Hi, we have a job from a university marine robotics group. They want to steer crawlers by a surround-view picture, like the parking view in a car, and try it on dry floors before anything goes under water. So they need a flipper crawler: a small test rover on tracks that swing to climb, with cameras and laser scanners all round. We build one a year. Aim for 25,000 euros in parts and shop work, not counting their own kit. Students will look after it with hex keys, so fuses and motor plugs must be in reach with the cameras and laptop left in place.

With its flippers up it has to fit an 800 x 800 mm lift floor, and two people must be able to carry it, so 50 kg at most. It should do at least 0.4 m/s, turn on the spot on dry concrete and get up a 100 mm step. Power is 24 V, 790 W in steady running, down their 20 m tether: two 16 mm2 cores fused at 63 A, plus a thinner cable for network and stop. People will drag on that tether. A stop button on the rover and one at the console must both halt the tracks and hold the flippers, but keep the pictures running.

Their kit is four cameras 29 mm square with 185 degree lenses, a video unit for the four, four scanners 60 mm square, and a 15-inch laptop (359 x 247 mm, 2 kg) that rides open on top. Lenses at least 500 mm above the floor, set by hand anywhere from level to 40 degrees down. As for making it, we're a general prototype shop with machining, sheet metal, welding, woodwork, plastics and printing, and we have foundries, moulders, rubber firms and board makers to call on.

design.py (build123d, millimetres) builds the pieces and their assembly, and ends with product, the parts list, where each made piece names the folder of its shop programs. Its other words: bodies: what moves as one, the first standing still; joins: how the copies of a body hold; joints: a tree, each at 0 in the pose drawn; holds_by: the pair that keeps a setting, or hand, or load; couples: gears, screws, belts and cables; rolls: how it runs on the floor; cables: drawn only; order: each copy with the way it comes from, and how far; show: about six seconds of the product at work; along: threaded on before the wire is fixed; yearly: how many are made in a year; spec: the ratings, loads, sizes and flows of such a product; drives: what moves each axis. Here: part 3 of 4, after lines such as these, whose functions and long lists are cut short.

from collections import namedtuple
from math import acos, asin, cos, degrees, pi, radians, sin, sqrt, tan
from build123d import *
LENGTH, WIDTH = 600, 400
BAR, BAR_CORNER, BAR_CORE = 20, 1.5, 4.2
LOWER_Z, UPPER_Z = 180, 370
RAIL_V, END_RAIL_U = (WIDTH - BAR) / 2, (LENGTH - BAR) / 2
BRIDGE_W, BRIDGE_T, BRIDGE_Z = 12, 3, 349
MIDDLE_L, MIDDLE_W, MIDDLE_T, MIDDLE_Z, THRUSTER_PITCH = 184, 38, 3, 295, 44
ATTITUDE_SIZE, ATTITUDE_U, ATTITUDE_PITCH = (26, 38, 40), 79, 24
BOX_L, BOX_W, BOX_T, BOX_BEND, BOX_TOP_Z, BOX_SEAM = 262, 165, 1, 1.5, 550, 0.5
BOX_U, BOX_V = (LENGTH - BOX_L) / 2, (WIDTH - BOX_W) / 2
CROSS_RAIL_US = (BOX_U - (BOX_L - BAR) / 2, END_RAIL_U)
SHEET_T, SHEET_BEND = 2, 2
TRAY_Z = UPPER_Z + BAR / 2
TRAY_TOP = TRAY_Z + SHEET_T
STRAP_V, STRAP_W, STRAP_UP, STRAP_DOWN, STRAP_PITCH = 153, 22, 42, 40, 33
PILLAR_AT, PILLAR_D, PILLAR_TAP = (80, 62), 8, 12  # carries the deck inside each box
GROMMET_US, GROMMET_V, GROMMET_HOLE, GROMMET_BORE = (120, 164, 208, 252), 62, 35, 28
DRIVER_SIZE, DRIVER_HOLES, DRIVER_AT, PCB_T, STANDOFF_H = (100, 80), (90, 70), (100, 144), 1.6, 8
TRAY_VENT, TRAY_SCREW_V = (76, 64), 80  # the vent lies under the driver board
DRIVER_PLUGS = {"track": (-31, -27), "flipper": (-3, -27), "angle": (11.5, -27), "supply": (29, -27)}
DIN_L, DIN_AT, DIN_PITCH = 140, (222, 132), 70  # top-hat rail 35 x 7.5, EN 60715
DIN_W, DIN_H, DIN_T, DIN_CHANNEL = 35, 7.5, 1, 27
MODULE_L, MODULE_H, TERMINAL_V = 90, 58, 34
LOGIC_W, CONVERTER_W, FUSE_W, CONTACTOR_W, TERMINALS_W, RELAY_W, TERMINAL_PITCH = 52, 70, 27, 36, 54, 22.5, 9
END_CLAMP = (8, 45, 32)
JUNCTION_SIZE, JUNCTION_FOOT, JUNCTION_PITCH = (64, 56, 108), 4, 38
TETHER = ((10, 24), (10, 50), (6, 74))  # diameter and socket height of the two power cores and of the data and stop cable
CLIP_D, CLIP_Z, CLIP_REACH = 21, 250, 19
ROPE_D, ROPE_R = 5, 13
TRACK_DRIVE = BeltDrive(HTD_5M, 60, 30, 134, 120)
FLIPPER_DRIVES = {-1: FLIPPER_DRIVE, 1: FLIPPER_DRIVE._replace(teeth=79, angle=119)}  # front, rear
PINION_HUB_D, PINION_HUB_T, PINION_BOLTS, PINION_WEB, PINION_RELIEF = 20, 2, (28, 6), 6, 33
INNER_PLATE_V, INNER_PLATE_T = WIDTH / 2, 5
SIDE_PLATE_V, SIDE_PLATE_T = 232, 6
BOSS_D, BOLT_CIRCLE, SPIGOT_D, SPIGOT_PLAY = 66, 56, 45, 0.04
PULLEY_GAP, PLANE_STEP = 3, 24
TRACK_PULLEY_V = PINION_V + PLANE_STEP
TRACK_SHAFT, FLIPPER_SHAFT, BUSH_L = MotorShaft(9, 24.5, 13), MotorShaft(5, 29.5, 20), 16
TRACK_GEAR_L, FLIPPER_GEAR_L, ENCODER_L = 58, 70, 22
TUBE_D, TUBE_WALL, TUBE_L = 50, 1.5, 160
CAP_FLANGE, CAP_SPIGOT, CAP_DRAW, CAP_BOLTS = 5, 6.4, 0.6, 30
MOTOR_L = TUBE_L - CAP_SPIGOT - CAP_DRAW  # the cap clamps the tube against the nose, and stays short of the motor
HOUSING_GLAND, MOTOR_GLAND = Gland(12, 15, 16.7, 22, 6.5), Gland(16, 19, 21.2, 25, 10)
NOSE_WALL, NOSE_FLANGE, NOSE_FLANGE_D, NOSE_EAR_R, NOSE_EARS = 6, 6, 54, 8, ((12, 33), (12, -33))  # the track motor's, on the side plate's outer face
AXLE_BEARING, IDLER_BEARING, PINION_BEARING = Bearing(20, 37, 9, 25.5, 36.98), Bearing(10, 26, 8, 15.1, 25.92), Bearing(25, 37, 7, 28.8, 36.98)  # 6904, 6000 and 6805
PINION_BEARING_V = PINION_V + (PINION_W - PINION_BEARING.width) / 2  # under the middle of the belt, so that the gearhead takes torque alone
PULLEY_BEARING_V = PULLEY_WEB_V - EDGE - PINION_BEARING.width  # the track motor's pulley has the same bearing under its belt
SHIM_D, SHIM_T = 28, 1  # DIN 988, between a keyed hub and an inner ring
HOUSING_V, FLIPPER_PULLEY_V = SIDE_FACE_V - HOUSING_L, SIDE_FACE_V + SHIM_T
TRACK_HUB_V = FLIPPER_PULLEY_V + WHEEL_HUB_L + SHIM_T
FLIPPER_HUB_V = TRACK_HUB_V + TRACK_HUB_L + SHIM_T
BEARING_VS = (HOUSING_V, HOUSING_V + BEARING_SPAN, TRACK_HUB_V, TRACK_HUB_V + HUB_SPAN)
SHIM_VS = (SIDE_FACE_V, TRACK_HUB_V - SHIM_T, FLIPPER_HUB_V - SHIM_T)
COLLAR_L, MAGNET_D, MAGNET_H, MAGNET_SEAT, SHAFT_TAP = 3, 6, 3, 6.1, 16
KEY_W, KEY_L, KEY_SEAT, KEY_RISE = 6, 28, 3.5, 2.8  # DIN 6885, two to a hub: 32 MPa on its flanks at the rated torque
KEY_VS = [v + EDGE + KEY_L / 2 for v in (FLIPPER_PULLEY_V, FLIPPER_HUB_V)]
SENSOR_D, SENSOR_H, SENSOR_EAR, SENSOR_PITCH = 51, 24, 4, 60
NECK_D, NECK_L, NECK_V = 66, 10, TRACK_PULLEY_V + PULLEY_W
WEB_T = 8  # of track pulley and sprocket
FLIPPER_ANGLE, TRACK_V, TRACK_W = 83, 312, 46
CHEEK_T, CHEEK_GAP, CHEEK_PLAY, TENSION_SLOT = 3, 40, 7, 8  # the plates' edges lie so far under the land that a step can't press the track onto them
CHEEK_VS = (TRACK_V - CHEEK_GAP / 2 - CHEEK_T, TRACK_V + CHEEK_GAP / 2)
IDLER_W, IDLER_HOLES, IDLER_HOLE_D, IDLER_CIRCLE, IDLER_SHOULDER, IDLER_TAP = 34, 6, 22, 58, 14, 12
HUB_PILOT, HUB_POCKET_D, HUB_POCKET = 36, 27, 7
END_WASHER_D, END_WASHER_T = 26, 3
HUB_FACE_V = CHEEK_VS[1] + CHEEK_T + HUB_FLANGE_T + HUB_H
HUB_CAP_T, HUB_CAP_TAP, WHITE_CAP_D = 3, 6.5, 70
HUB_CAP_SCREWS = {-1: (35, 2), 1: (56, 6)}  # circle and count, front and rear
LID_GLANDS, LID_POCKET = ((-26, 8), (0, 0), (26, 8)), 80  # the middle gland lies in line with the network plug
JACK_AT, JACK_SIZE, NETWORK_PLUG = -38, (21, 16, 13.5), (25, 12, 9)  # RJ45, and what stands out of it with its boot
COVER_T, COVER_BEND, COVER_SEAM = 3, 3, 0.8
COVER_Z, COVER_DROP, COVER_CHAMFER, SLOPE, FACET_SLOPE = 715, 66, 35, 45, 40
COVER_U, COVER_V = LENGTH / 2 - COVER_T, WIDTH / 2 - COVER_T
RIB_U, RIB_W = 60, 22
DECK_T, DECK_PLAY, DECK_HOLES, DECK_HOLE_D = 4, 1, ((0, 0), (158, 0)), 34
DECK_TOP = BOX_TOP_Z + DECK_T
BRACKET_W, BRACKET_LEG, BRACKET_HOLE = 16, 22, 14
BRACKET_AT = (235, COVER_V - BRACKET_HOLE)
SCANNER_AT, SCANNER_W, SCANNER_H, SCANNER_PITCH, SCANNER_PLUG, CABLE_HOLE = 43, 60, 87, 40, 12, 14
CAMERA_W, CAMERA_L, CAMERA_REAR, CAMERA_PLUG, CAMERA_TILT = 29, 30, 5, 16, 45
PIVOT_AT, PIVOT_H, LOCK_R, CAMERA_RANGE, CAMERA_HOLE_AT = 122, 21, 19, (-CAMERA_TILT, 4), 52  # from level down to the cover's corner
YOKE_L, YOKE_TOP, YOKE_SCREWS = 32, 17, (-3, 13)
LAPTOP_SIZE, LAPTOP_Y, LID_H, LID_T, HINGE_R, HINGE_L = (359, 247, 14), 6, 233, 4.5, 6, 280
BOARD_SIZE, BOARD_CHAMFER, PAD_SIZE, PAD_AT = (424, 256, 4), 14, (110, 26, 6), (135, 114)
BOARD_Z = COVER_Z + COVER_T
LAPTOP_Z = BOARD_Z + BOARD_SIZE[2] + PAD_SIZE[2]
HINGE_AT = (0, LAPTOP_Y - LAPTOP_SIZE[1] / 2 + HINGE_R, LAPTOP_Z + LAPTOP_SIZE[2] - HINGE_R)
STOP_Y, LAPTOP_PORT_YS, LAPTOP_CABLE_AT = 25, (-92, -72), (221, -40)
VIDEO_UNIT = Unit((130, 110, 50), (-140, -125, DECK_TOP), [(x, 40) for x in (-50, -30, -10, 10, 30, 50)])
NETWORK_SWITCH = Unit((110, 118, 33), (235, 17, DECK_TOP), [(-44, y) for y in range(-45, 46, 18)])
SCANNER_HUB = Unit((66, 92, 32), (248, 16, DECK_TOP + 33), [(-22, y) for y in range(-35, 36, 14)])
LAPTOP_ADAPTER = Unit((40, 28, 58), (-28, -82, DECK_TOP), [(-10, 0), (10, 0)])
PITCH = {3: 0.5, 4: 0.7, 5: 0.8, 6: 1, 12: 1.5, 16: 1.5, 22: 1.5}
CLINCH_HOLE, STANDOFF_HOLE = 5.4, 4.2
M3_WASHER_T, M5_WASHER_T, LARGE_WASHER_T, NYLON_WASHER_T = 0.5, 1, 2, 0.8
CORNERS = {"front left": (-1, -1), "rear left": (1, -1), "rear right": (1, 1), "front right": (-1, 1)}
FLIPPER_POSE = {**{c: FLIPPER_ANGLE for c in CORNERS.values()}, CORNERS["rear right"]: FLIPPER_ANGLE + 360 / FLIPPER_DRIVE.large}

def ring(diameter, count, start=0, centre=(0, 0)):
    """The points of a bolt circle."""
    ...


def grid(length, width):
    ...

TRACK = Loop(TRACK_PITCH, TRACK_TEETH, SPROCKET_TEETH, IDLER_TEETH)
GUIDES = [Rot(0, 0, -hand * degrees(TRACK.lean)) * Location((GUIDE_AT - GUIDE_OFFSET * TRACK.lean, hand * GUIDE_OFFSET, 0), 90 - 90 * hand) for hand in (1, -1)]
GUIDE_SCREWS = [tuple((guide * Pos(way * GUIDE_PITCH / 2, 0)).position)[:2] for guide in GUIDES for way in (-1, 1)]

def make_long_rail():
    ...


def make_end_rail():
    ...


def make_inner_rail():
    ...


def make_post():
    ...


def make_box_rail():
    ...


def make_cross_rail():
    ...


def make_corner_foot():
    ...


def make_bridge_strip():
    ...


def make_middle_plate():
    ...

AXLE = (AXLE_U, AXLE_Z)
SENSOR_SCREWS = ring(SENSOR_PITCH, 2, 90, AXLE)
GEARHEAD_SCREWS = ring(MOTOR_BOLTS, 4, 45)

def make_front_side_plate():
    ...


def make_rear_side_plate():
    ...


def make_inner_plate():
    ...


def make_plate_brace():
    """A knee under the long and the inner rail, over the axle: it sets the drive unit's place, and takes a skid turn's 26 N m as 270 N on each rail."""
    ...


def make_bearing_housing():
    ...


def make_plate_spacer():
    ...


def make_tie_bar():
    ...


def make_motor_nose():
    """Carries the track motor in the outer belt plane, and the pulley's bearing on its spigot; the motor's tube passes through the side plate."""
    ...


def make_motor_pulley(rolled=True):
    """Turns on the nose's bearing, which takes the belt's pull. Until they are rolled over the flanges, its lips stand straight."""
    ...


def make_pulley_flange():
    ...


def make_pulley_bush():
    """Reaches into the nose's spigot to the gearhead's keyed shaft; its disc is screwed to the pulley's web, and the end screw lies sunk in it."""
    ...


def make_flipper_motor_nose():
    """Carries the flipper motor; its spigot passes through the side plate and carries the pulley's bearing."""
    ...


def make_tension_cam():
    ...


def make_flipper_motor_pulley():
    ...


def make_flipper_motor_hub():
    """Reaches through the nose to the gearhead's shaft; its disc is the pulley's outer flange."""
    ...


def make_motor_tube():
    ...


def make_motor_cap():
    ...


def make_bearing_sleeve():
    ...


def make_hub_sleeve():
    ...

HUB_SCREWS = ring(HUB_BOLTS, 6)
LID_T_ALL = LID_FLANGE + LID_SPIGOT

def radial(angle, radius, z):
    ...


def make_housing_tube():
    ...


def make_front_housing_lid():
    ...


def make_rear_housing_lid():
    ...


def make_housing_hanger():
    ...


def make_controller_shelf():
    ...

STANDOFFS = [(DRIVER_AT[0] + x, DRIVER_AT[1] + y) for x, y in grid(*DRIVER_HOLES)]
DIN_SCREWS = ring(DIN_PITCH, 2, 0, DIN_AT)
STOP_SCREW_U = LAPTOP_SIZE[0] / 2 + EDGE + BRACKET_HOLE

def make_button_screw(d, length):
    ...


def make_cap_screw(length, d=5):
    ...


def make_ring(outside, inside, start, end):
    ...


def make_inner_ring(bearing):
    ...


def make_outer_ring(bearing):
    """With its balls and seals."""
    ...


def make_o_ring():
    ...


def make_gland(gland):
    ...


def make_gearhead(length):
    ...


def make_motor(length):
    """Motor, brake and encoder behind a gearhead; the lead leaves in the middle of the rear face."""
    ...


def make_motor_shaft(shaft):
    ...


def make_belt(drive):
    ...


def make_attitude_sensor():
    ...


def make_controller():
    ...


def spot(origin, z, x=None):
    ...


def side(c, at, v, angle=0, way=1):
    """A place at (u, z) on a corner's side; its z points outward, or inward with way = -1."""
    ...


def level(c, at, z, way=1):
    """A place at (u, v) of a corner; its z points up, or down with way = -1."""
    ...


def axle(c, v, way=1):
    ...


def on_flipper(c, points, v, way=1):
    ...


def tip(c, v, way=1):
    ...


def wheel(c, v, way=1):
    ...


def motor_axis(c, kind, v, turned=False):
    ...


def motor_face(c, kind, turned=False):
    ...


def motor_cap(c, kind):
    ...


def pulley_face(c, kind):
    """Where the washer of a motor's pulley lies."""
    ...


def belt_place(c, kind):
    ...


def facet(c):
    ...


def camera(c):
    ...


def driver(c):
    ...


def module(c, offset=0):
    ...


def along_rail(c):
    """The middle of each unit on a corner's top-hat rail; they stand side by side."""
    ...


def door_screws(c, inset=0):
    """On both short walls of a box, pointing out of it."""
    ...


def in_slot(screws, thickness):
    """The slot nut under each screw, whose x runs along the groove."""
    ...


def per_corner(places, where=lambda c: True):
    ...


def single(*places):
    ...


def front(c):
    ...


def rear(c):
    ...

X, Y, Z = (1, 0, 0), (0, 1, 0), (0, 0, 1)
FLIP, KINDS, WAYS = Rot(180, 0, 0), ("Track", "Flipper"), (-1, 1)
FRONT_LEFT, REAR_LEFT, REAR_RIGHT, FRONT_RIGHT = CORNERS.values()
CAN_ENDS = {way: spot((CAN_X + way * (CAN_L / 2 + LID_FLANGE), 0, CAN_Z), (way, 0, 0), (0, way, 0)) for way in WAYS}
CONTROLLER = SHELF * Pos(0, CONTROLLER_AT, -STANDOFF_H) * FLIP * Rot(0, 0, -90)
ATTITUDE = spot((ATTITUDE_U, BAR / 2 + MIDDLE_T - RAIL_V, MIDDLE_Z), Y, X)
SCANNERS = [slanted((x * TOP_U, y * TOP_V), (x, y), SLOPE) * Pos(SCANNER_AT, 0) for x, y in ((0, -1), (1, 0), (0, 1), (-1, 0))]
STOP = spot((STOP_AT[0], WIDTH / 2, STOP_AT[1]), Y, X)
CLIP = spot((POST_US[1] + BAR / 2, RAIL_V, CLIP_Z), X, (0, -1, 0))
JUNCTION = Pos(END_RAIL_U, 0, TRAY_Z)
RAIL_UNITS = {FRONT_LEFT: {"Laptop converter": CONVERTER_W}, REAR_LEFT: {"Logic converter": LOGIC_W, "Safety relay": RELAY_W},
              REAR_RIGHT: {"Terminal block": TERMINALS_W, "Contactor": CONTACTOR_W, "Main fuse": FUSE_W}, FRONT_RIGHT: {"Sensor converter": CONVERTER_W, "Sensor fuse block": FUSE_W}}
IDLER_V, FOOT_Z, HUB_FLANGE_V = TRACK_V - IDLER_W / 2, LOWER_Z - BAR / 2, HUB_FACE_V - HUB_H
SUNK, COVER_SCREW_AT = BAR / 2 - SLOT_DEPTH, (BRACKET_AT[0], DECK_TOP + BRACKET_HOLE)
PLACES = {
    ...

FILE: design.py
    **{name: per_corner(lambda c: [motor_axis(c, kind, v, True) for kind, v in zip(KINDS, (PULLEY_BEARING_V, PINION_BEARING_V))])
       for name in ("Pulley bearing inner ring", "Pulley bearing outer ring")},
    "Flipper motor hub": per_corner(lambda c: [motor_face(c, "Flipper", True) * Pos(0, 0, FLIPPER_SHAFT.shoulder)]),
    "Motor hub screw": per_corner(lambda c: [pulley_face(c, "Flipper") * Pos(x, y) for x, y in ring(*PINION_BOLTS)]),
    "Pulley washer": per_corner(lambda c: [pulley_face(c, kind) for kind in KINDS]),
    **{name: per_corner(lambda c: [pulley_face(c, kind) * Pos(0, 0, LARGE_WASHER_T)]) for name, kind in zip(("Pulley screw", "Motor hub end screw"), KINDS)},
    "Track belt": per_corner(lambda c: [belt_place(c, "Track")]),
    "Front flipper belt": per_corner(lambda c: [belt_place(c, "Flipper")], front),
    "Rear flipper belt": per_corner(lambda c: [belt_place(c, "Flipper")], rear),

    **{name: per_corner(lambda c: [axle(c, v) for v in BEARING_VS]) for name in ("Axle bearing inner ring", "Axle bearing outer ring")},
    **{name: per_corner(lambda c: [axle(c, v + AXLE_BEARING.width)]) for name, v in zip(("Bearing sleeve", "Hub sleeve"), BEARING_VS[::2])},
    "Shaft shim": per_corner(lambda c: [axle(c, v) for v in SHIM_VS]),
    "Flipper shaft": per_corner(lambda c: [axle(c, HOUSING_V)]),
    "Shaft magnet": per_corner(lambda c: [axle(c, HOUSING_V - COLLAR_L)]),
    "Shaft key": per_corner(lambda c: [axle(c, v) * radial(a, AXLE_BEARING.bore / 2 - KEY_SEAT, 0) for v in KEY_VS for a in (0, 180)]),
    "Angle sensor": per_corner(lambda c: [side(c, AXLE, INNER_PLATE_V, 90, -1)]),
    "Angle sensor screw": per_corner(lambda c: [side(c, at, INNER_PLATE_V - SENSOR_EAR, way=-1) for at in SENSOR_SCREWS]),
    "Flipper pulley": per_corner(lambda c: [axle(c, FLIPPER_PULLEY_V)]),
    "Track hub": per_corner(lambda c: [wheel(c, TRACK_HUB_V)]),
    "Track pulley": per_corner(lambda c: [wheel(c, TRACK_PULLEY_V)]),
    "Track pulley screw": per_corner(lambda c: [wheel(c, NECK_V - WEB_T, -1) * Pos(x, y) for x, y in ring(BOLT_CIRCLE, 4, 45)]),
    "Sprocket": per_corner(lambda c: [wheel(c, NECK_V + NECK_L)]),
    "Sprocket ring": per_corner(lambda c: [wheel(c, NECK_V + NECK_L + WEB_T)]),
    "Sprocket screw": per_corner(lambda c: [wheel(c, NECK_V + NECK_L + WEB_T + SHEET_T) * Pos(x, y) for x, y in ring(BOLT_CIRCLE, 4)]),
    "Inner flipper plate": per_corner(lambda c: [axle(c, CHEEK_VS[0])]),
    "Flipper bush": per_corner(lambda c: [axle(c, CHEEK_VS[0])]),
    "Track guide": per_corner(lambda c: [axle(c, CHEEK_VS[0] + CHEEK_T) * at for at in GUIDES]),
    "Inner guide screw": per_corner(lambda c: on_flipper(c, GUIDE_SCREWS, CHEEK_VS[0], -1)),
    "Outer guide screw": per_corner(lambda c: on_flipper(c, GUIDE_SCREWS, CHEEK_VS[1] + CHEEK_T)),
    "Idler": per_corner(lambda c: tip(c, IDLER_V)),
    **{name: per_corner(lambda c: tip(c, IDLER_V + IDLER_BEARING.width, -1) + tip(c, IDLER_V + IDLER_W - IDLER_BEARING.width))
       for name in ("Idler bearing inner ring", "Idler bearing outer ring")},
    "Idler axle": per_corner(lambda c: tip(c, TRACK_V)),
    "Idler spacer": per_corner(lambda c: tip(c, IDLER_V, -1) + tip(c, IDLER_V + IDLER_W)),
    "Inner idler screw": per_corner(lambda c: tip(c, CHEEK_VS[0], -1)),
    "Outer idler screw": per_corner(lambda c: tip(c, CHEEK_VS[1] + CHEEK_T)),
    **{name: per_corner(lambda c: [axle(c, TRACK_V)]) for name in ("Track", "Track cord")},
    "Outer flipper plate": per_corner(lambda c: [axle(c, CHEEK_VS[1])]),
    "Hub clinch nut": per_corner(lambda c: on_flipper(c, HUB_SCREWS, CHEEK_VS[1], -1)),
    "Flipper hub": per_corner(lambda c: [axle(c, FLIPPER_HUB_V)]),
    "Hub screw": per_corner(lambda c: on_flipper(c, HUB_SCREWS, HUB_FLANGE_V)),
    "End washer": per_corner(lambda c: [axle(c, HUB_FACE_V - HUB_POCKET)]),
    "End screw": per_corner(lambda c: [axle(c, HUB_FACE_V - HUB_POCKET + END_WASHER_T)]),
    "Front hub cap": per_corner(lambda c: [axle(c, HUB_FACE_V)], front),

    "Rear hub cap": per_corner(lambda c: [axle(c, HUB_FACE_V)], rear),
    "Hub cap screw": per_corner(lambda c: on_flipper(c, ring(*HUB_CAP_SCREWS[c[0]], 90), HUB_FACE_V + HUB_CAP_T)),

    "Tray": per_corner(lambda c: [level(c, (0, 0), TRAY_Z + SHEET_T / 2, c[0] * c[1])]),
    "Tray screw": per_corner(lambda c: [level(c, (u, TRAY_SCREW_V), TRAY_TOP) * Rot(0, 0, 90) for u in CROSS_RAIL_US]),
    "Grommet": per_corner(lambda c: [level(c, (u, GROMMET_V), TRAY_TOP) for u in GROMMET_US]),
    "Driver standoff": per_corner(lambda c: [level(c, at, TRAY_Z) for at in STANDOFFS]),
    "Driver board": per_corner(lambda c: [driver(c)]),
    "Driver screw": per_corner(lambda c: [level(c, at, TRAY_Z + STANDOFF_H + PCB_T) for at in STANDOFFS]),
    "Tray clinch nut": per_corner(lambda c: [level(c, at, TRAY_Z, -1) for at in DIN_SCREWS]),
    "Top-hat rail": per_corner(lambda c: [module(c)]),
    "Top-hat rail screw": per_corner(lambda c: [level(c, at, TRAY_TOP + DIN_T) for at in DIN_SCREWS]),
    **{name: [(c, module(c, offset))] for c in RAIL_UNITS for name, offset in along_rail(c).items()},
    "End clamp": per_corner(lambda c: [module(c, way * (sum(RAIL_UNITS[c].values()) + END_CLAMP[0]) / 2) for way in WAYS]),
    "Deck pillar": per_corner(lambda c: [level(c, PILLAR_AT, TRAY_TOP)]),
    "Pillar screw": per_corner(lambda c: [level(c, PILLAR_AT, TRAY_Z, -1)]),
    "Junction box": single(JUNCTION),
    "Junction box screw": single(*[JUNCTION * Location((0, way * JUNCTION_PITCH / 2, JUNCTION_FOOT), 90) for way in WAYS]),
    "Tether clip": single(CLIP),
    "Tether clip screw": single(CLIP * Location((0, 0, 2), 90)),
    "Box A": per_corner(lambda c: [level(c, (BOX_U, BOX_V), BOX_TOP_Z - BOX_T, -1)], lambda c: c[0] == c[1]),
    "Box B": per_corner(lambda c: [level(c, (BOX_U, BOX_V), BOX_TOP_Z - BOX_T, -1)], lambda c: c[0] != c[1]),
    "Clinch nut": per_corner(lambda c: [level(c, BRACKET_AT, BOX_TOP_Z - BOX_T, -1),
                                        spot((c[0] * (LENGTH / 2 - BOX_T), c[1] * STRAP_V, UPPER_Z + STRAP_PITCH), (-c[0], 0, 0))]),
    "Box door": per_corner(lambda c: [spot((c[0] * BOX_U, c[1] * (WIDTH / 2 - BOX_T), TRAY_TOP), (0, -c[1], 0), (c[1], 0, 0))]),
    "Door clinch nut": per_corner(lambda c: [at * FLIP for at in door_screws(c, 2 * BOX_T)]),
    "Door screw": per_corner(door_screws),
    "Box strap": per_corner(lambda c: [spot((c[0] * LENGTH / 2, c[1] * STRAP_V, UPPER_Z), (c[0], 0, 0), Z)]),
    "Strap rail screw": per_corner(lambda c: [spot((c[0] * (LENGTH / 2 + SHEET_T), c[1] * STRAP_V, UPPER_Z), (c[0], 0, 0), Y)]),
    "Strap box screw": per_corner(lambda c: [spot((c[0] * (LENGTH / 2 + SHEET_T), c[1] * STRAP_V, UPPER_Z + STRAP_PITCH), (c[0], 0, 0))]),

    "Deck": single(Pos(0, 0, BOX_TOP_Z)),
    "Cover bracket": per_corner(lambda c: [spot((c[0] * BRACKET_AT[0], c[1] * (COVER_V - SHEET_T - SHEET_BEND), DECK_TOP + SHEET_T), Z, (-c[1], 0, 0))]),
    "Bracket clinch nut": per_corner(lambda c: [side(c, COVER_SCREW_AT, COVER_V - SHEET_T, way=-1)]),
    "Deck screw": per_corner(lambda c: [level(c, BRACKET_AT, DECK_TOP + SHEET_T), level(c, PILLAR_AT, DECK_TOP)]),
    "Video unit": single(Pos(VIDEO_UNIT.at)),
    "Network switch": single(Pos(NETWORK_SWITCH.at)),
    "Scanner hub": single(Pos(SCANNER_HUB.at)),
    "Laptop adapter": single(Pos(LAPTOP_ADAPTER.at)),
    "Cover": single(Pos(0, 0, COVER_Z) * FLIP),
    "Cover rib": single(*[spot((way * RIB_U, 0, DECK_TOP), X, Y) for way in WAYS]),
    "Cover washer": per_corner(lambda c: [side(c, COVER_SCREW_AT, WIDTH / 2)]),
    "Cover screw": per_corner(lambda c: [side(c, COVER_SCREW_AT, WIDTH / 2 + NYLON_WASHER_T)]),
    **{name: single(*SCANNERS) for name in ("Scanner base", "Scanner window", "Scanner cap")},
    "Scanner plate": single(*[at * Pos(0, 0, -COVER_T) * FLIP for at in SCANNERS]),
    "Scanner screw": single(*[at * Pos(x, y, -COVER_T - SHEET_T) * FLIP for at in SCANNERS for x, y in grid(SCANNER_PITCH, SCANNER_PITCH)]),
    "Camera yoke": per_corner(lambda c: [facet(c) * Pos(PIVOT_AT, 0, SHEET_T)]),
    "Yoke screw": per_corner(lambda c: [facet(c) * Pos(PIVOT_AT + x, 0, SHEET_T) for x in YOKE_SCREWS]),
    **{name: per_corner(lambda c: [facet(c) * Pos(PIVOT_AT + x, 0, -COVER_T - below) * FLIP for x in YOKE_SCREWS]) for name, below in (("Yoke washer", 0), ("Yoke nut", M3_WASHER_T))},
    **{name: per_corner(lambda c: [camera(c)]) for name in ("Camera", "Camera plug")},
    **{name: per_corner(lambda c: [camera(c) * Location((CAMERA_L - CAMERA_REAR, 0, 0), (0, 90, 0))]) for name in ("Lens", "Lens glass")},
    **{name: per_corner(lambda c: [camera(c) * Location((x, way * (CAMERA_W / 2 + SHEET_T + out), 0), (-way * 90, 0, 0)) for x in (LOCK_R, 0) for way in WAYS])
       for name, out in (("Camera spring washer", 0), ("Camera screw", M3_WASHER_T))},
    **{name: single(STOP) for name in ("Stop button", "Stop button head", "Stop button nut")},
    "Laptop board": single(Pos(0, 0, BOARD_Z)),
    "Laptop stop": single(*[spot((way * (STOP_SCREW_U - BRACKET_HOLE + SHEET_T + SHEET_BEND), STOP_Y, BOARD_Z + BOARD_SIZE[2] + SHEET_T), Z, (0, -way, 0)) for way in WAYS]),
    "Laptop stop screw": single(*[Pos(way * STOP_SCREW_U, STOP_Y, BOARD_Z + BOARD_SIZE[2] + SHEET_T) for way in WAYS]),
    "Laptop stop nut": single(*[Pos(way * STOP_SCREW_U, STOP_Y, COVER_Z) * FLIP for way in WAYS]),
    "Laptop pad": per_corner(lambda c: [level(c, PAD_AT, BOARD_Z + BOARD_SIZE[2])]),
    "Laptop loop pad": per_corner(lambda c: [level(c, PAD_AT, LAPTOP_Z, -1)]),
    **{name: single(Pos(HINGE_AT)) for name in ("Laptop base", "Laptop keys", "Laptop lid", "Laptop screen", "Laptop hinge")},
}
CLAMPED = {"Inner plate screw": INNER_PLATE_T, "Hanger screw": SHEET_T, "Bridge screw": BRIDGE_T, "Middle plate screw": MIDDLE_T, "Tray screw": SHEET_T,
           "Strap rail screw": SHEET_T, "Junction box screw": JUNCTION_FOOT, "Tether clip screw": 2}
PLACES["Slot nut"] = [nut for screw, thickness in CLAMPED.items() for nut in in_slot(PLACES[screw], thickness)]


def placed(piece, name):
    return [at * piece for _, at in PLACES[name]]


# ---------------------------------------------------------------- cables
# Rails:
#   24 V from the tether (two cores of 16 mm2, fused at 63 A at the supply; 20 m lose 1.4 V at the rated 33 A and 2.2 V at the peak of 50 A) -> junction box, 80 A
#   24 V motor bus, 25 A rated and 42 A peak: main fuse, 50 A -> contactor, 63 A -> the terminal block's 15 A ways, all in 10 mm2
#     -> four driver boards (10.5 A peak; 2 x 1.5 mm2 on two contacts a pole, with the brake feed and the CAN pair), each fused at 15 A
#   24 V live ways, 8 A, tapped ahead of the main fuse: the terminal block's 5 A ways -> the three converters, attitude sensor, safety relay
#   24 V brake feed, 1 A: a contact of the safety relay -> terminal block -> the brake coils of all four boards; it is joined to the motor bus nowhere
#   12 V, 7.5 A, isolated, from the sensor converter -> sensor fuse block -> video unit with its cameras, scanner hub with its scanners, network switch
#   5 V, 3 A from the logic converter -> vehicle controller, whose CAN pair joins those of the drivers and the attitude sensor at the terminal block
#   20 V, 4.5 A from the laptop converter -> laptop adapter -> laptop
# Each driver board has an H-bridge, an encoder input and a brake switch for its corner's track motor (7.5 A peak, lead 2 x 1.5 + 6 x 0.25 mm2), the same for
# its flipper motor (3 A peak, lead 2 x 0.75 + 6 x 0.25 mm2), and an input for its angle sensor. So a flipper stays on its brake while its track runs.
# An amplifier reads each bridge's shunt at 0.5 V an ampere, and a TVS array clamps the CAN pair at the supply plug.
# After 2 s above its rated 4.2 A a track motor is held to 4.2 A, to spare its belt.
# The two front boards are the far ends of the CAN bus: there the solder bridge of the 120 ohm terminator is closed, and on the rear ones it stays open.
# A motor's lead and plug pass the grommet and the side plate, and stay on the motor when it is changed.
# Stop loop, two channels: safety relay -> button on the cover -> button at the console (thin tether cable) -> safety relay. When it opens, one contact of the
# relay drops the contactor and the other cuts the brake feed: all eight spring brakes close, whatever back-driven motors put on the bus, and the boards
# shut their bridges off. The relay stays off until it is reset at the console. Cameras and network stay on. The console and its buttons are left out.
# Every lead from the cover has slack for the cover to stand 150 above its seat while it is plugged.
# Between clip and lacing each power core is laid 200 longer than drawn, so that the rope takes its pull and not the clip.
# A cable of several cores is drawn to one of its terminals, and the plugs of bought units as blocks

def lead(d, points, finish="black rubber", first="frame"):
    """A cable along straight runs, bent round each corner at three and a half diameters."""
    points = [Vector(p) for p in points]
    ways = [(b - a).normalized() for a, b in zip(points, points[1:])]
    through = [(points[0], ways[0])]
    for corner, before, after in zip(points[1:], ways, ways[1:]):
        back = 3.5 * d * tan(radians(before.get_angle(after) / 2))
        through += [(corner - before * back, before), (corner + after * back, after)]
    through.append((points[-1], ways[-1]))
    return {"d": d, "finish": finish, "through": [["frame" if k else first, tuple(at), tuple(way)] for k, (at, way) in enumerate(through)]}


def point(place, x=0, y=0, z=0):
    return (place * Pos(x, y, z)).position


def over(start, end, z):
    """Up from one point, across at the height z, and down to the other."""
    start, end = Vector(start), Vector(end)
    return [start, (start.X, start.Y, z), (end.X, end.Y, z), end]


def coil(at, heading, radius=30):
    """One level turn of spare length, to the left of a run through this point; it sinks to pass under itself."""
    place = Location(tuple(at), heading)
    return [point(place, x, y + radius, -0.75 * k) for k, (x, y) in enumerate((ring(2 * radius, 8, -67.5) * 2)[:8])]


def grommet(c, k, z, du=0, dv=0):
    return point(level(c, (GROMMET_US[k] + du, GROMMET_V + dv), z))


def plug(c, name):
    return point(driver(c), *DRIVER_PLUGS[name], PCB_T)


def terminal(name, k, row):
    """Terminal k of a unit on a top-hat rail, in its inner row (-1) or its outer one."""
    c = PLACES[name][0][0]
    offset = along_rail(c)[name] + TERMINAL_PITCH * (k - (int(RAIL_UNITS[c][name] / TERMINAL_PITCH) - 1) / 2)
    return point(level(c, (DIN_AT[0] + offset, DIN_AT[1] + row * TERMINAL_V), TRAY_TOP + DIN_H + MODULE_H - 11))


def socket(unit, k):
    return Vector(unit.at) + Vector(*unit.ports[k], unit.size[2] + 4)


def corner_cables(name, c):
    cables, hand = [], c[0] * c[1]
    for kind, d, rise, across, top in (("Track", 9, 320, (0, -8), 448), ("Flipper", 7, 256, (6 * hand, 4), 430)):
        out = point(motor_cap(c, kind), z=MOTOR_GLAND.height + 3.5 * d)
        cables.append(lead(d, [point(motor_cap(c, kind), z=-CAP_FLANGE - CAP_SPIGOT - CAP_DRAW), out, (out.X, out.Y, rise), *over(grommet(c, 0, 354, *across), plug(c, kind.lower()), top)]))
    sensor, out = point(side(c, AXLE, INNER_PLATE_V - SENSOR_H)), point(side(c, AXLE, 150))
    cables.append(lead(4, [sensor, out, out + Vector(-14 * c[0], 0, 40), out + Vector(-14 * c[0], 0, 238), *over(grommet(c, 0, 340, -5 * hand, 7), plug(c, "angle"), 414)]))
    k = (FRONT_LEFT, FRONT_RIGHT, REAR_RIGHT, REAR_LEFT).index(c)
    port, below, deck = socket(VIDEO_UNIT, k), point(facet(c), CAMERA_HOLE_AT, 0, -34), DECK_TOP + 2.5
    foot = Vector(port.X, port.Y + 34, deck)
    bend = {FRONT_LEFT: (below.X, foot.Y), FRONT_RIGHT: (foot.X, 60), REAR_RIGHT: (foot.X, 90), REAR_LEFT: (90, foot.Y)}[c]
    cables.append(lead(4, [point(camera(c), -CAMERA_REAR - CAMERA_PLUG), point(facet(c), CAMERA_HOLE_AT, 0, PIVOT_H + 6), below, (below.X, below.Y, deck), (*bend, deck), *over(foot, port, port.Z + 18)],
                       "light grey plastic", f"{name} camera"))
    return cables


def block(k, row):
    """The outer row is the motor bus, the inner one is always live."""
    return terminal("Terminal block", k, row)


def power_cables():
    power, outlet = REAR_RIGHT, point(JUNCTION, -44)
    cables = [lead(7, [*over(outlet + Vector(dx, -14), grommet(power, 3, TRAY_Z, dx, 6), 330)[:3], *over(grommet(power, 3, TRAY_Z, dx, 6), end, top)[1:]], finish)
              for dx, end, top, finish in ((6, terminal("Main fuse", 2, 1), 530, "red plastic"), (-3, block(5, 1), 530, "black rubber"))]
    for d, start, end, top in ((7, terminal("Main fuse", 1, -1), terminal("Contactor", 3, 1), 486), (7, terminal("Contactor", 1, -1), block(4, 1), 466), (4, terminal("Main fuse", 0, 1), block(5, -1), 500)):
        cables.append(lead(d, over(start, end, top), "red plastic"))
    cables.append(lead(8, over(block(0, 1), plug(power, "supply"), 474)))
    abreast = ((7, -4), (-7, -4), (0, 7))  # three leads in one grommet
    for k, (c, unit, y) in enumerate(((REAR_LEFT, "Logic converter", 0), (FRONT_LEFT, "Laptop converter", -9), (FRONT_RIGHT, "Sensor converter", 9))):
        down = grommet(power, 1, 348 if y else 326, *abreast[k - 1])
        lanes = [(u, y - 9, down.Z) for u in (down.X, -110) if y]
        cables.append(lead(8, [*over(block(3 - k, 1), down, 504 + 14 * k), *lanes, *over(grommet(c, 1, down.Z), plug(c, "supply"), 474)]))
        lanes = [(u, 2 * y, 357) for u in (150, -150) if y]
        cables.append(lead(4, [*over(block(2 - k, -1), grommet(power, 2, 352, *abreast[k]), 472 - 8 * k), *lanes, *over(grommet(c, 2, 352), terminal(unit, 1, -1), 456)]))
    cables.append(lead(4, over(terminal("Sensor converter", 3, 1), terminal("Sensor fuse block", 1, 1), 456)))
    for c, unit, k, aside, y, to, port, top in ((FRONT_LEFT, "Laptop converter", 5, 0, -9, LAPTOP_ADAPTER, 1, 631), (FRONT_RIGHT, "Sensor fuse block", 0, 5, 13, SCANNER_HUB, 3, 638),
                                                (FRONT_RIGHT, "Sensor fuse block", 1, 0, 8, NETWORK_SWITCH, 1, 622), (FRONT_RIGHT, "Sensor fuse block", 2, -5, 3, VIDEO_UNIT, 5, 632)):
        cables.append(lead(4, [*over(terminal(unit, k, -1), grommet(c, 3, 350, -aside, aside), 456), (aside - 230, y, 350), (aside - 230, y, 400),
                               *over((aside - 5, y, 400), socket(to, port), top)]))
    stop, relay = point(STOP, z=-47), [terminal("Safety relay", k, row) for k, row in ((0, -1), (1, -1), (1, 1))]
    cables.append(lead(4, [*over(relay[0], grommet(REAR_LEFT, 3, 356, -7, -4), 456), (196, -18, 356), (196, -18, 410), (7, 0, 410), (7, 0, stop.Z + 6),
                           *coil((60, 0, stop.Z + 6), 0), (stop.X, 0, stop.Z), stop], "red plastic"))
    cables.append(lead(4, [*over(outlet + Vector(16, -4), grommet(REAR_LEFT, 3, TRAY_Z, 7, -4), 312)[:3], *over(grommet(REAR_LEFT, 3, TRAY_Z, 7, -4), relay[1], 456)[1:]], "red plastic"))
    cables.append(lead(5, [*over(terminal("Contactor", 2, -1), grommet(power, 3, 300, -9, -5), 456), *over(grommet(REAR_LEFT, 3, 300), relay[2], 480)], "red plastic"))
    return cables


def data_cables():
    inside = [point(CAN_ENDS[1], x, y, -LID_T_ALL - 6) for x, y in LID_GLANDS]
    outside = [point(CAN_ENDS[1], x, y, run) for (x, y), run in zip(LID_GLANDS, (70, 62, 76))]
    plugs = sorted([point(CONTROLLER, x, y, PCB_T + z) for x, y, z in ((-36, -20, 6), (JACK_AT - JACK_SIZE[0] / 2 - NETWORK_PLUG[0], 0, JACK_SIZE[2] / 2), (-36, 20, 6))], key=lambda at: at.Y)
    starts = [[at, *([at + Vector(8, 0), end - Vector(4, 0)] if abs(at.Y) > 1 else []), out] for at, end, out in zip(plugs, inside, outside)]
    hole, sensor, top = DECK_HOLES[1][0], point(ATTITUDE, z=ATTITUDE_SIZE[2]), point(JUNCTION, -44, 0, JUNCTION_SIZE[2])
    cables = [lead(4, [*starts[0], (outside[0].X, outside[0].Y, 300), *over(grommet(REAR_LEFT, 2, 340, 7, 5), terminal("Logic converter", 4, -1), 466)]),
              lead(5, [*starts[1], (outside[1].X, 0, 390), *over((hole - 6, 0, 440), socket(NETWORK_SWITCH, 3), 612)], "grey plastic"),
              lead(4, [*starts[2], (outside[2].X, outside[2].Y, 300), *over(grommet(REAR_RIGHT, 2, 340, 7, 5), block(4, -1), 482)]),
              lead(4, [sensor, (sensor.X, -80, sensor.Z), (sensor.X + 20, -50, 304), (180, -50, 294), (180, 10, 294), *over(grommet(REAR_RIGHT, 2, 294, 0, -1), block(3, -1), 490)]),
              lead(5, [top, top + Vector(0, 0, 30), *over((hole - 2, 11, top.Z + 30), socket(NETWORK_SWITCH, 4), 630)], "grey plastic")]
    for k, at, spare in zip((0, 2, 5, 1), SCANNERS, (((100, -120), 0), ((190, -40), 90), ((40, 80), 0), ((-150, 0), 0))):
        port, below, ((x, y), heading) = socket(SCANNER_HUB, k), point(at, z=-36 - 8 * (k == 2)), spare
        cables.append(lead(4, [point(at, z=-SCANNER_PLUG), below, *coil((x, y, below.Z), heading), (port.X, port.Y, below.Z - 6), port]))
    for start, end, z in (((VIDEO_UNIT, 4), (NETWORK_SWITCH, 2), 644), ((SCANNER_HUB, 4), (NETWORK_SWITCH, 5), 640)):
        cables.append(lead(4, over(socket(*start), socket(*end), z)))
    for y, off, port, spare in zip(LAPTOP_PORT_YS, WAYS, (socket(LAPTOP_ADAPTER, 0), socket(NETWORK_SWITCH, 0)), ((110, -45, 676), (205, -20, 692))):
        x, z, down = LAPTOP_CABLE_AT[0] - 3 * off, LAPTOP_Z + LAPTOP_SIZE[2] / 2 + 3, LAPTOP_CABLE_AT[1] + 3 * off
        cables.append(lead(3, [(LAPTOP_SIZE[0] / 2, y, z), (x, y, z), (x, down, z + 4), (x, down, spare[2]), *coil(spare, 180), (port.X, port.Y, spare[2] - 6), port], "white plastic"))
    return cables


TETHER_RUN = [(345, 70, 90), (345, -48, 20), (425, -100, 20), (540, -133, 20), (680, -119, 20)]
TETHER_SIDES = (0, 28, 65, 85, 96)  # across the run, where the cores lie side by side


def rope(through):
    return {"d": ROPE_D, "finish": "white plastic", "through": [["frame", at, way] for at, way in through]}


def rope_wound(hand, radius):
    run, through = Wire.make_polygon(TETHER_RUN[1:], close=False), []
    for k in range(2, 24):
        along, a = run.tangent_at(k / 24), radians(90 * k * hand)
        across = Vector(Z).cross(along)
        out, round_it = across * cos(a) + Vector(Z) * sin(a), Vector(Z) * cos(a) - across * sin(a)
        through.append((tuple(run.position_at(k / 24) + out * radius), tuple((along * 0.8 + round_it * hand).normalized())))
    return through


def tether_cables():
    """Both power cores through the clip, the data and stop cable hanging slack from its plug, and the rope that takes the pull, laced crosswise round all three."""
    clip, cables = point(CLIP, -CLIP_REACH, 0, CLIP_D / 2 + 2), []
    for (d, z), way in zip(TETHER, WAYS):
        start, beside = point(JUNCTION, BAR / 2, 0, z), clip + Vector(way * d / 2, 0)
        run = [ring(way * d * 1.06, 1, angle, at)[0] + at[2:] for at, angle in zip(TETHER_RUN, TETHER_SIDES)]
        cables.append(lead(d, [start, start + Vector(50 + way * d / 5, 0), beside + Vector(6, -40, 90), beside + Vector(0, 0, 45), beside - Vector(0, 0, 45), *run]))
    d, z = TETHER[2]
    start = point(JUNCTION, BAR / 2, 0, z)
    cables.append(lead(d, [start, start + Vector(28, 0), (330, -40, 340), (345, 75, 180), (366, -62, 27), *[(x, y, high + 7) for x, y, high in TETHER_RUN[2:]]]))  # it lies on the cores
    through = []
    for k in range(9):  # two turns round the end rail
        a = radians(90 * k + 20)
        through.append(((END_RAIL_U - 18 * cos(a), -158 + 2 * k, LOWER_Z + 18 * sin(a)), (sin(a), 0.07, cos(a))))
    through += [((END_RAIL_U + 16, -134, LOWER_Z + 14), (0.6, 0.3, -0.7)), ((335, -92, 80), (0.2, 0.3, -1))]
    return cables + [rope(through + rope_wound(1, ROPE_R)), rope(rope_wound(-1, ROPE_R + ROPE_D))]


# ---------------------------------------------------------------- names, bodies and order

def copies(name, c=None):
    return [f"{name}-{k}" for k, (corner, _) in enumerate(PLACES[name], 1) if c in (None, corner)]


def one(name, c=None, k=0):
    return copies(name, c)[k]


def every(c, *names):
    return [copy for name in names for copy in copies(name, c)]


def place_of(copy):
    name, _, k = copy.rpartition("-")
    return PLACES[name][int(k) - 1][1]


def direction(place, way):
    return tuple(round(v, 5) + 0.0 for v in point(place, *way) - place.position)


def put(names, travel, way=Z):
    """Steps for these copies, each coming in along the given way of its own place; those that come the same way share a step."""
    steps = {}
    for copy in copies(names) if isinstance(names, str) else names:
        steps.setdefault(direction(place_of(copy), way), []).append(copy)
    return [{"put": together, "from": along, "travel": travel} for along, together in steps.items()]


def step(names, way=None, travel=0):
    return {"put": names, "from": way, "travel": travel} if way else {"put": names}


def group(name, steps, *moves):
    return [{"group": name, "steps": steps}, {"put": [f"@{name}"], "path": moves}]


def slot_nuts(screw):
    """The nuts of these screws, each dropped into its groove and turned a quarter."""
    first = sum(len(PLACES[name]) for name in list(CLAMPED)[:list(CLAMPED).index(screw)])
    return [{"put": [nut], "turn": {"at": tuple(place_of(nut).position), "axis": direction(place_of(nut), Z), "angle": 90}, "from": direction(place_of(nut), Z), "travel": 8}
            for nut in copies("Slot nut")[first:first + len(PLACES[screw])]]


def bearing(name, c, k):
    return [one(f"{name} inner ring", c, k), one(f"{name} outer ring", c, k)]


def belt_of(c, kind):
    return every(c, "Track belt")[0] if kind == "Track" else every(c, "Front flipper belt", "Rear flipper belt")[0]


def corner_bodies(name, c):
    return {
        f"{name} flipper": every(c, "Flipper shaft", "Shaft magnet", "Shaft key", "Axle bearing inner ring", "Bearing sleeve", "Hub sleeve", "Shaft shim", "Flipper pulley", "Inner flipper plate", "Flipper bush",
                                 "Track guide", "Inner guide screw", "Outer guide screw", "Idler bearing inner ring", "Idler axle", "Idler spacer", "Inner idler screw", "Outer idler screw",
                                 "Track", "Track cord", "Outer flipper plate", "Hub clinch nut", "Flipper hub", "Hub screw", "End washer", "End screw", "Front hub cap", "Rear hub cap", "Hub cap screw"),
        f"{name} sprocket": every(c, "Track hub", "Track pulley", "Track pulley screw", "Sprocket", "Sprocket ring", "Sprocket screw") + copies("Axle bearing outer ring", c)[2:],
        f"{name} idler": every(c, "Idler", "Idler bearing outer ring"),
        f"{name} track motor": every(c, "Track motor shaft", "Motor pulley", "Pulley flange", "Pulley bush", "Bush screw, thread lock", "Pulley screw") + [one("Pulley bearing outer ring", c, 0), one("Pulley washer", c, 0)],
        f"{name} flipper motor": every(c, "Flipper motor shaft", "Flipper motor pulley", "Flipper motor hub", "Motor hub screw", "Motor hub end screw") + [one("Pulley bearing outer ring", c, 1), one("Pulley washer", c, 1)],
        f"{name} camera": every(c, "Camera", "Camera plug", "Lens", "Lens glass", "Camera spring washer", "Camera screw"),
    }


def corner_joints(name, c):
    """A flipper's positive way lowers it outward; a track's positive way drives the rover forward."""
    def hinge(joint, on, moves, place, axis, **more):
        return {"name": f"{name} {joint}", "type": "hinge", "on": on, "moves": f"{name} {moves}", "at": tuple(place.position), "axis": axis, **more}

    swing, run = (0, c[0], 0), (0, -1, 0)
    return [hinge("flipper", "frame", "flipper", axle(c, SIDE_PLATE_V), swing),
            hinge("track", "frame", "sprocket", axle(c, TRACK_V), run),
            hinge("idler", f"{name} flipper", "idler", tip(c, TRACK_V)[0], run),
            hinge("track motor", "frame", "track motor", motor_face(c, "Track"), run),
            hinge("flipper motor", "frame", "flipper motor", motor_face(c, "Flipper"), swing),
            hinge("camera", "frame", "camera", camera(c), direction(camera(c), Y), range=CAMERA_RANGE, holds_by=[one("Camera screw", c), one("Camera yoke", c)])]


def corner_couples(name, c):
    # an idler also turns when its flipper swings about a still sprocket
    return [{"follows": f"{name} track motor", "drive": f"{name} track", "between": [one("Motor pulley", c), one("Track pulley", c)], "belt": belt_of(c, "Track")},
            {"follows": f"{name} flipper motor", "drive": f"{name} flipper", "between": [one("Flipper motor pulley", c), one("Flipper pulley", c)], "belt": belt_of(c, "Flipper")},
            {"follows": f"{name} idler", "drive": f"{name} track", "between": [one("Idler", c), one("Sprocket", c)], "belt": one("Track", c)}]


def corner_joins(c):
    seats = [one("Bearing housing", c)] * 2 + [one("Track hub", c)] * 2
    clinched = ((every(c, "Box A", "Box B")[0], ["Clinch nut"]), (one("Tray", c), ["Driver standoff", "Tray clinch nut"]),
                (one("Outer flipper plate", c), ["Hub clinch nut"]), (one("Cover bracket", c), ["Bracket clinch nut"]), (one("Box door", c), ["Door clinch nut"]))
    return [*[[outer, seat, "press"] for outer, seat in zip(copies("Axle bearing outer ring", c), seats)],
            *[[outer, one("Idler", c), "press"] for outer in copies("Idler bearing outer ring", c)],
            *[[outer, pulley, "press"] for outer, pulley in zip(copies("Pulley bearing outer ring", c), every(c, "Motor pulley", "Flipper motor pulley"))],
            *[[one("Motor pulley", c), flange, "stake"] for flange in copies("Pulley flange", c)],
            [one("Shaft magnet", c), one("Flipper shaft", c), "glue"],
            [one("Track", c), one("Track cord", c), "overmould"],
            *[[nut, sheet, "press"] for sheet, nuts in clinched for nut in every(c, *nuts)],  # self-clinching: the sheet flows into a groove
            *[[unit, one("Top-hat rail", c), "clamp"] for unit in every(c, *RAIL_UNITS[c], "End clamp")],  # by its own rail clip or wedge, which isn't drawn
            [one("Laptop pad", c), "Laptop board-1", "glue"], [one("Laptop loop pad", c), "Laptop base-1", "glue"]]  # self-adhesive; the laptop peels off between hooks and loops


def cartridge_steps(c, kind):
    """The motor is screwed to its nose first; then the cap clamps the tube against the nose."""
    out, inward, k = (0, c[1], 0), (0, -c[1], 0), KINDS.index(kind)
    return [step(copies(("Motor nose", "Flipper motor nose")[k], c)), step(every(c, f"{kind} gearhead", f"{kind} motor", f"{kind} motor shaft"), inward, 55),
            step(copies("Motor screw", c)[4 * k:4 * k + 4], out, 20), step([one("Motor tube", c, k)], inward, TUBE_L + 30), step([one("Motor cap", c, k)], inward, 15),
            step(copies("Motor cap screw", c)[2 * k:2 * k + 2], inward, 20), step([one("Motor gland", c, k)], inward, 12)]


def drive_unit_steps(name, c):
    out, inward, washers, screws = (0, c[1], 0), (0, -c[1], 0), copies("Nose washer", c), copies("Nose screw", c)
    plate = [step(every(c, "Front side plate", "Rear side plate")), *group(f"{name} flipper motor", cartridge_steps(c, "Flipper"), (0, -35 * c[1], 0)),
             step(copies("Cam stop screw", c), out, 10), step(washers[2:] + copies("Tension cam", c), out, 10), step(screws[2:], out, 20)]
    return [*group(f"{name} housing", [step(copies("Bearing housing", c)), step(bearing("Axle bearing", c, 0), inward, 12),
                                       step(copies("Bearing sleeve", c), out, 45), step(bearing("Axle bearing", c, 1), out, 12)], (0, 60 * c[1], 0)),
            step(copies("Plate spacer", c), out, 40), *group(f"{name} side plate", plate, (0, 220 * c[1], 0)), step(copies("Side plate screw", c), out, 45),
            *group(f"{name} track motor", cartridge_steps(c, "Track"), (0, 220 * c[1], 0)), step(washers[:2], out, 10), step(screws[:2], out, 20)]


def belt_steps(name, c, kind):
    """The motor's pulley is laid into its belt, and both are pushed on together."""
    out, inward, k = (0, c[1], 0), (0, -c[1], 0), KINDS.index(kind)
    into_loop = [tuple(80 * v for v in direction(belt_place(c, kind), (-1, 0, 0))), (0, 45 * c[1], 0)]
    if kind == "Track":
        flanges = [step([flange], way, 10) for flange, way in zip(copies("Pulley flange", c), (inward, out))]
        pulley = group(f"{name} track motor pulley", [step(copies("Motor pulley", c)), *flanges, step(bearing("Pulley bearing", c, k), inward, 20),
                                                      step(copies("Pulley bush", c), out, 30), step(copies("Bush screw, thread lock", c), out, 12)], *into_loop)
    else:
        pulley = group(f"{name} motor pulley", [step(copies("Flipper motor pulley", c)), step(bearing("Pulley bearing", c, k), inward, 20),
                                                step(copies("Flipper motor hub", c), out, 40), step(copies("Motor hub screw", c), out, 12)], *into_loop)
    return [*group(f"{name} {kind.lower()} belt", [step([belt_of(c, kind)]), *pulley], (0, 115 * c[1], 0)),
            step([one("Pulley washer", c, k)], out, 10), step(copies(("Pulley screw", "Motor hub end screw")[k], c), out, 25)]


def flipper_steps(name, c):
    out, inward, keys, shims = (0, c[1], 0), (0, -c[1], 0), copies("Shaft key", c), copies("Shaft shim", c)
    hub = [step(copies("Track hub", c)), step(bearing("Axle bearing", c, 2), inward, 12), step(copies("Hub sleeve", c), out, 35), step(bearing("Axle bearing", c, 3), out, 12),
           step(copies("Track pulley", c), inward, 25), step(copies("Track pulley screw", c), inward, 30)]
    idler = [step(copies("Idler", c)), step(bearing("Idler bearing", c, 0), inward, 12), step(copies("Idler axle", c), out, 40), step(bearing("Idler bearing", c, 1), out, 20),
             *put(copies("Idler spacer", c), 10)]
    # The flipper is built on the bench. The track's horns pass the rims while the loose idler is pushed up to the sprocket, so the guides go in after the track,
    # under its slack runs, with the idler at the inner end of its slot. The track is pressed round its cord beforehand
    flipper = [step(copies("Inner flipper plate", c)), step(copies("Flipper bush", c), out, 45), step(copies("Sprocket", c), out, 50), *group(f"{name} idler", idler, (0, 50 * c[1], 0)),
               {"group": f"{name} track", "steps": [step(copies("Track cord", c)), {"put": copies("Track", c), "in_place": "poured"}]}, {"put": [f"@{name} track"], "in_place": "opened"},
               step(copies("Inner idler screw", c), inward, 16), step(copies("Track guide", c), out, 50), step(copies("Inner guide screw", c), inward, 16)]
    return [*group(f"{name} shaft", [step(copies("Flipper shaft", c)), step(copies("Shaft magnet", c), inward, 6)], (0, -160 * c[1], 0)),
            step(copies("Angle sensor", c), inward, 30), step(copies("Angle sensor screw", c), inward, 30),
            step(shims[:1], out, 105), *put(keys[:2], 10), step(copies("Flipper pulley", c), out, 105), *belt_steps(name, c, "Flipper"), step(shims[1:2], out, 80),
            *group(f"{name} track hub", hub, (0, 80 * c[1], 0)), *belt_steps(name, c, "Track"), step(shims[2:], out, 40), *put(keys[2:], 10),
            *group(f"{name} flipper", flipper, (0, 60 * c[1], 0)), step(copies("Sprocket ring", c), out, 50), step(copies("Sprocket screw", c), out, 55),
            *group(f"{name} outer plate", [step(copies("Outer flipper plate", c)), step(copies("Hub clinch nut", c), inward, 6)], (0, 15 * c[1], 0)),
            step(every(c, "Outer guide screw", "Outer idler screw"), out, 16), step(copies("Flipper hub", c), out, 35), step(copies("Hub screw", c), out, 20),
            step(copies("End washer", c), out, 10), step(copies("End screw", c), out, 25), step(every(c, "Front hub cap", "Rear hub cap"), out, 10), step(copies("Hub cap screw", c), out, 12)]


def tray_steps(name, c):
    down, clamps = (0, 0, -1), copies("End clamp", c)
    steps = [step(copies("Tray", c)), step(every(c, "Driver standoff", "Tray clinch nut"), down, 12), step(copies("Grommet", c), Z, 10), step(copies("Top-hat rail", c), Z, 10),
             step(copies("Top-hat rail screw", c), Z, 15), *[step([unit], (c[0], 0, 0), DIN_L) for unit in (clamps[0], *every(c, *RAIL_UNITS[c]), clamps[1])],
             step(copies("Driver board", c), Z, 20), step(copies("Driver screw", c), Z, 12), step(copies("Deck pillar", c), Z, 20), step(copies("Pillar screw", c), down, 15)]
    return group(f"{name} tray", steps, (0, 0, 60))


def box_steps(name, c):
    nuts = copies("Clinch nut", c)
    return group(f"{name} box", [step(every(c, "Box A", "Box B")), step(nuts[:1], (0, 0, -1), 180), {"put": nuts[1:], "path": [(-10 * c[0], 0, 0), (0, 0, -40)]}], (0, 0, 180))


def door_steps(name, c):
    return group(f"{name} door", [step(copies("Box door", c)), *put(copies("Door clinch nut", c), 10)], (0, 80 * c[1], 0))


def bracket_steps(name, c):
    return group(f"{name} bracket", [step(copies("Cover bracket", c)), *put(copies("Bracket clinch nut", c), 6)], (0, 0, 30))


def housing_steps():
    back = (0, 0, -1)
    inside = [step(["Controller shelf-1"]), *put("Controller standoff", 12, back), *put("Vehicle controller", 20), *put("Controller screw", 12)]
    lid = [*inside, *put("Rear housing lid", 30), *put("Shelf screw", 16), step(["Housing O-ring-2"], (-1, 0, 0), 160), *put("Housing gland", 12)]
    steps = [*lid, step(["Housing tube-1"], (-1, 0, 0), 180), *group("front lid", [step(["Front housing lid-1"]), step(["Housing O-ring-1"], X, 10)], (-25, 0, 0)),
             *put("Housing screw", 14), *put("Housing hanger", 30), *put("Hanger lid screw", 16)]
    return group("controller housing", steps, (0, 0, 100))


def cover_steps():
    steps = [step(["Cover-1"]), step(copies("Cover rib"), (0, 0, -1), 175)]
    for k in range(1, len(SCANNERS) + 1):
        steps += put([f"Scanner {piece}-{k}" for piece in ("base", "window", "cap")], 30)
    steps += [*put("Scanner plate", 20), *put("Scanner screw", 14), *put("Camera yoke", 20), *put("Yoke screw", 14), *put("Yoke washer", 10), *put("Yoke nut", 10)]
    for c in CORNERS.values():
        steps.append(step(every(c, "Camera", "Camera plug", "Lens", "Lens glass"), direction(facet(c), Z), 45))
    steps += [*put("Camera spring washer", 10), *put("Camera screw", 10), step(["Stop button-1", "Stop button head-1"], Y, 55), step(["Stop button nut-1"], (0, -1, 0), 55),
              *put("Laptop board", 20), *put("Laptop stop", 30), *put("Laptop stop screw", 30), *put("Laptop stop nut", 12),
              *[step(every(c, "Laptop pad", "Laptop loop pad"), Z, 10) for c in CORNERS.values()]]
    return group("cover", steps, (0, 0, 120))


def for_corners(items):
    return [item for name, c in CORNERS.items() for item in items(name, c)]


def made(name, material, finish, **more):
    return {name: {"folder": name.lower().replace(" ", "_"), "material": material, "finish": finish, **more}}


def bought(what, *names):
    return {name: {"bought": what} for name in names}


def screws(what, *names):
    """Stainless A2-70; all that go into metal and have no spring washer or lock nut are set with medium thread locker."""
    return {name: {"bought": what, "finish": "stainless steel"} for name in names}


def unit(what, **pieces):
    """The pieces of one bought unit: material, finish, grams and, if it has any, threads."""
    return {name.replace("_", " "): {"bought": what, **dict(zip(("material", "finish", "grams", "threads"), facts))} for name, facts in pieces.items()}


def female(d, points, z, depth):
    return [{"male": False, "d": d, "pitch": PITCH[d], "from": [x, y, z], "to": [x, y, z + depth]} for x, y in points]


def gear_motor(kind, what, length, shaft, grams):
    return unit(what, **{f"{kind}_gearhead": ("steel", "steel", grams[0], female(4, GEARHEAD_SCREWS, 0, -9)),
                         f"{kind}_motor": ("steel", "black paint", grams[1], female(3, ring(CAP_BOLTS, 2), -length, 7)),
                         f"{kind}_motor_shaft": ("steel C45", "steel", 42, female(5, [(0, 0)], shaft.length, -12))})


def flippers(front_angle, rear_angle):
    """The joint values that lay the flippers so far from the level, outward."""
    return {f"{name} flipper": FLIPPER_POSE[c] - (front_angle if front(c) else rear_angle) for name, c in CORNERS.items()}

TRACK_MOTOR_L, FLIPPER_MOTOR_L = MOTOR_L + PLANE_STEP - NOSE_WALL - TRACK_GEAR_L, MOTOR_L - FLIPPER_GEAR_L
DECK_UNITS = ("Video unit", "Network switch", "Laptop adapter")
FLAT = -int(degrees(TRACK.lean))  # the lower run of the track lies on the floor
ALUMINIUM, PROFILE, SHEET, ACETAL, STAINLESS = "aluminium 6061-T6", "aluminium 6063-T6", "aluminium 5052-H32", "acetal (POM)", "stainless steel 303"
BLACK = "black paint"

if __name__ == "__main__":
    assembly = Compound(children=[
        *placed(make_long_rail(), "Long rail"),  # Long rail
        *placed(make_end_rail(), "End rail"),  # End rail
        *placed(make_inner_rail(), "Inner rail"),  # Inner rail
        *placed(make_post(), "Post"),  # Post
        *placed(make_box_rail(), "Box rail"),  # Box rail
        *placed(make_cross_rail(), "Cross rail"),  # Cross rail
        *placed(make_cap_screw(25), "Inner rail screw"),  # Inner rail screw
        *placed(make_cap_screw(25), "End rail screw"),  # End rail screw
        *placed(make_cap_screw(25), "Post screw"),  # Post screw
        *placed(make_cap_screw(25), "Box rail screw"),  # Box rail screw
        *placed(make_cap_screw(25), "Cross rail screw"),  # Cross rail screw
        *placed(make_corner_foot(), "Corner foot"),  # Corner foot
        *placed(make_cap_screw(40), "Foot screw"),  # Foot screw
        *placed(make_bridge_strip(), "Bridge strip"),  # Bridge strip
        *placed(make_button_screw(5, 8), "Bridge screw"),  # Bridge screw
        *placed(make_middle_plate(), "Middle plate"),  # Middle plate
        *placed(make_button_screw(5, 8), "Middle plate screw"),  # Middle plate screw
        *placed(make_attitude_sensor(), "Attitude sensor"),  # Attitude sensor
        *placed(make_button_screw(3, 8), "Attitude sensor screw"),  # Attitude sensor screw
        *placed(make_housing_tube(), "Housing tube"),  # Housing tube
        *placed(make_front_housing_lid(), "Front housing lid"),  # Front housing lid
        *placed(make_rear_housing_lid(), "Rear housing lid"),  # Rear housing lid
        *placed(make_o_ring(), "Housing O-ring"),  # Housing O-ring
        *placed(make_button_screw(3, 10), "Housing screw"),  # Housing screw
        *placed(make_gland(HOUSING_GLAND), "Housing gland"),  # Housing gland
        *placed(make_housing_hanger(), "Housing hanger"),  # Housing hanger
        *placed(make_button_screw(5, 12), "Hanger lid screw"),  # Hanger lid screw
        *placed(make_button_screw(5, 6), "Hanger screw"),  # Hanger screw
        *placed(make_controller_shelf(), "Controller shelf"),  # Controller shelf
        *placed(make_button_screw(4, 10), "Shelf screw"),  # Shelf screw
        *placed(make_ring(STANDOFF_HOLE, 3, 0, STANDOFF_H), "Controller standoff"),  # Controller standoff
        *placed(make_controller(), "Vehicle controller"),  # Vehicle controller
        *placed(make_button_screw(3, 6), "Controller screw"),  # Controller screw
        *placed(make_plate_brace(), "Plate brace"),  # Plate brace
        *placed(make_cap_screw(25), "Brace rail screw"),  # Brace rail screw
        *placed(make_button_screw(5, 16), "Brace plate screw"),  # Brace plate screw
        *placed(make_inner_plate(), "Inner plate"),  # Inner plate
        *placed(make_button_screw(5, 10), "Inner plate screw"),  # Inner plate screw
        *placed(make_bearing_housing(), "Bearing housing"),  # Bearing housing
        *placed(make_plate_spacer(), "Plate spacer"),  # Plate spacer
        *placed(make_front_side_plate(), "Front side plate"),  # Front side plate
        *placed(make_rear_side_plate(), "Rear side plate"),  # Rear side plate
        *placed(make_button_screw(4, 40), "Side plate screw"),  # Side plate screw
        *placed(make_tie_bar(), "Tie bar"),  # Tie bar
        *placed(make_button_screw(6, 16), "Tie bar screw"),  # Tie bar screw
        *placed(make_motor_nose(), "Motor nose"),  # Motor nose
        *placed(make_flipper_motor_nose(), "Flipper motor nose"),  # Flipper motor nose
        *placed(make_ring(10, 5.3, 0, M5_WASHER_T), "Nose washer"),  # Nose washer
        *placed(make_button_screw(5, 16), "Nose screw"),  # Nose screw
        *placed(make_tension_cam(), "Tension cam"),  # Tension cam
        *placed(make_cap_screw(6, 4), "Cam stop screw"),  # Cam stop screw
        *placed(make_gearhead(TRACK_GEAR_L), "Track gearhead"),  # Track gearhead
        *placed(make_motor(TRACK_MOTOR_L), "Track motor"),  # Track motor
        *placed(make_motor_shaft(TRACK_SHAFT), "Track motor shaft"),  # Track motor shaft
        *placed(make_gearhead(FLIPPER_GEAR_L), "Flipper gearhead"),  # Flipper gearhead
        *placed(make_motor(FLIPPER_MOTOR_L), "Flipper motor"),  # Flipper motor
        *placed(make_motor_shaft(FLIPPER_SHAFT), "Flipper motor shaft"),  # Flipper motor shaft
        *placed(make_button_screw(4, 12), "Motor screw"),  # Motor screw
        *placed(make_motor_tube(), "Motor tube"),  # Motor tube
        *placed(make_motor_cap(), "Motor cap"),  # Motor cap
        *placed(make_button_screw(3, 16), "Motor cap screw"),  # Motor cap screw
        *placed(make_gland(MOTOR_GLAND), "Motor gland"),  # Motor gland
        *placed(make_motor_pulley(), "Motor pulley"),  # Motor pulley
        *placed(make_pulley_flange(), "Pulley flange"),  # Pulley flange
        *placed(make_pulley_bush(), "Pulley bush"),  # Pulley bush
        *placed(make_button_screw(3, 6), "Bush screw, thread lock"),  # Bush screw, thread lock
        *placed(make_flipper_motor_pulley(), "Flipper motor pulley"),  # Flipper motor pulley
        *placed(make_inner_ring(PINION_BEARING), "Pulley bearing inner ring"),  # Pulley bearing inner ring
        *placed(make_outer_ring(PINION_BEARING), "Pulley bearing outer ring"),  # Pulley bearing outer ring
        *placed(make_flipper_motor_hub(), "Flipper motor hub"),  # Flipper motor hub
        *placed(make_button_screw(4, 8), "Motor hub screw"),  # Motor hub screw
        *placed(make_button_screw(5, 20), "Motor hub end screw"),  # Motor hub end screw
        *placed(make_ring(15, 5.3, 0, LARGE_WASHER_T), "Pulley washer"),  # Pulley washer
        *placed(make_button_screw(5, 10), "Pulley screw"),  # Pulley screw
        *placed(make_belt(TRACK_DRIVE), "Track belt"),  # Track belt
        *placed(make_belt(FLIPPER_DRIVES[-1]), "Front flipper belt"),  # Front flipper belt
        *placed(make_belt(FLIPPER_DRIVES[1]), "Rear flipper belt"),  # Rear flipper belt
        *placed(make_inner_ring(AXLE_BEARING), "Axle bearing inner ring"),  # Axle bearing inner ring
        *placed(make_outer_ring(AXLE_BEARING), "Axle bearing outer ring"),  # Axle bearing outer ring
        *placed(make_bearing_sleeve(), "Bearing sleeve"),  # Bearing sleeve
        *placed(make_hub_sleeve(), "Hub sleeve"),  # Hub sleeve
        *placed(make_ring(SHIM_D, AXLE_BEARING.bore + 0.1, 0, SHIM_T), "Shaft shim"),  # Shaft shim
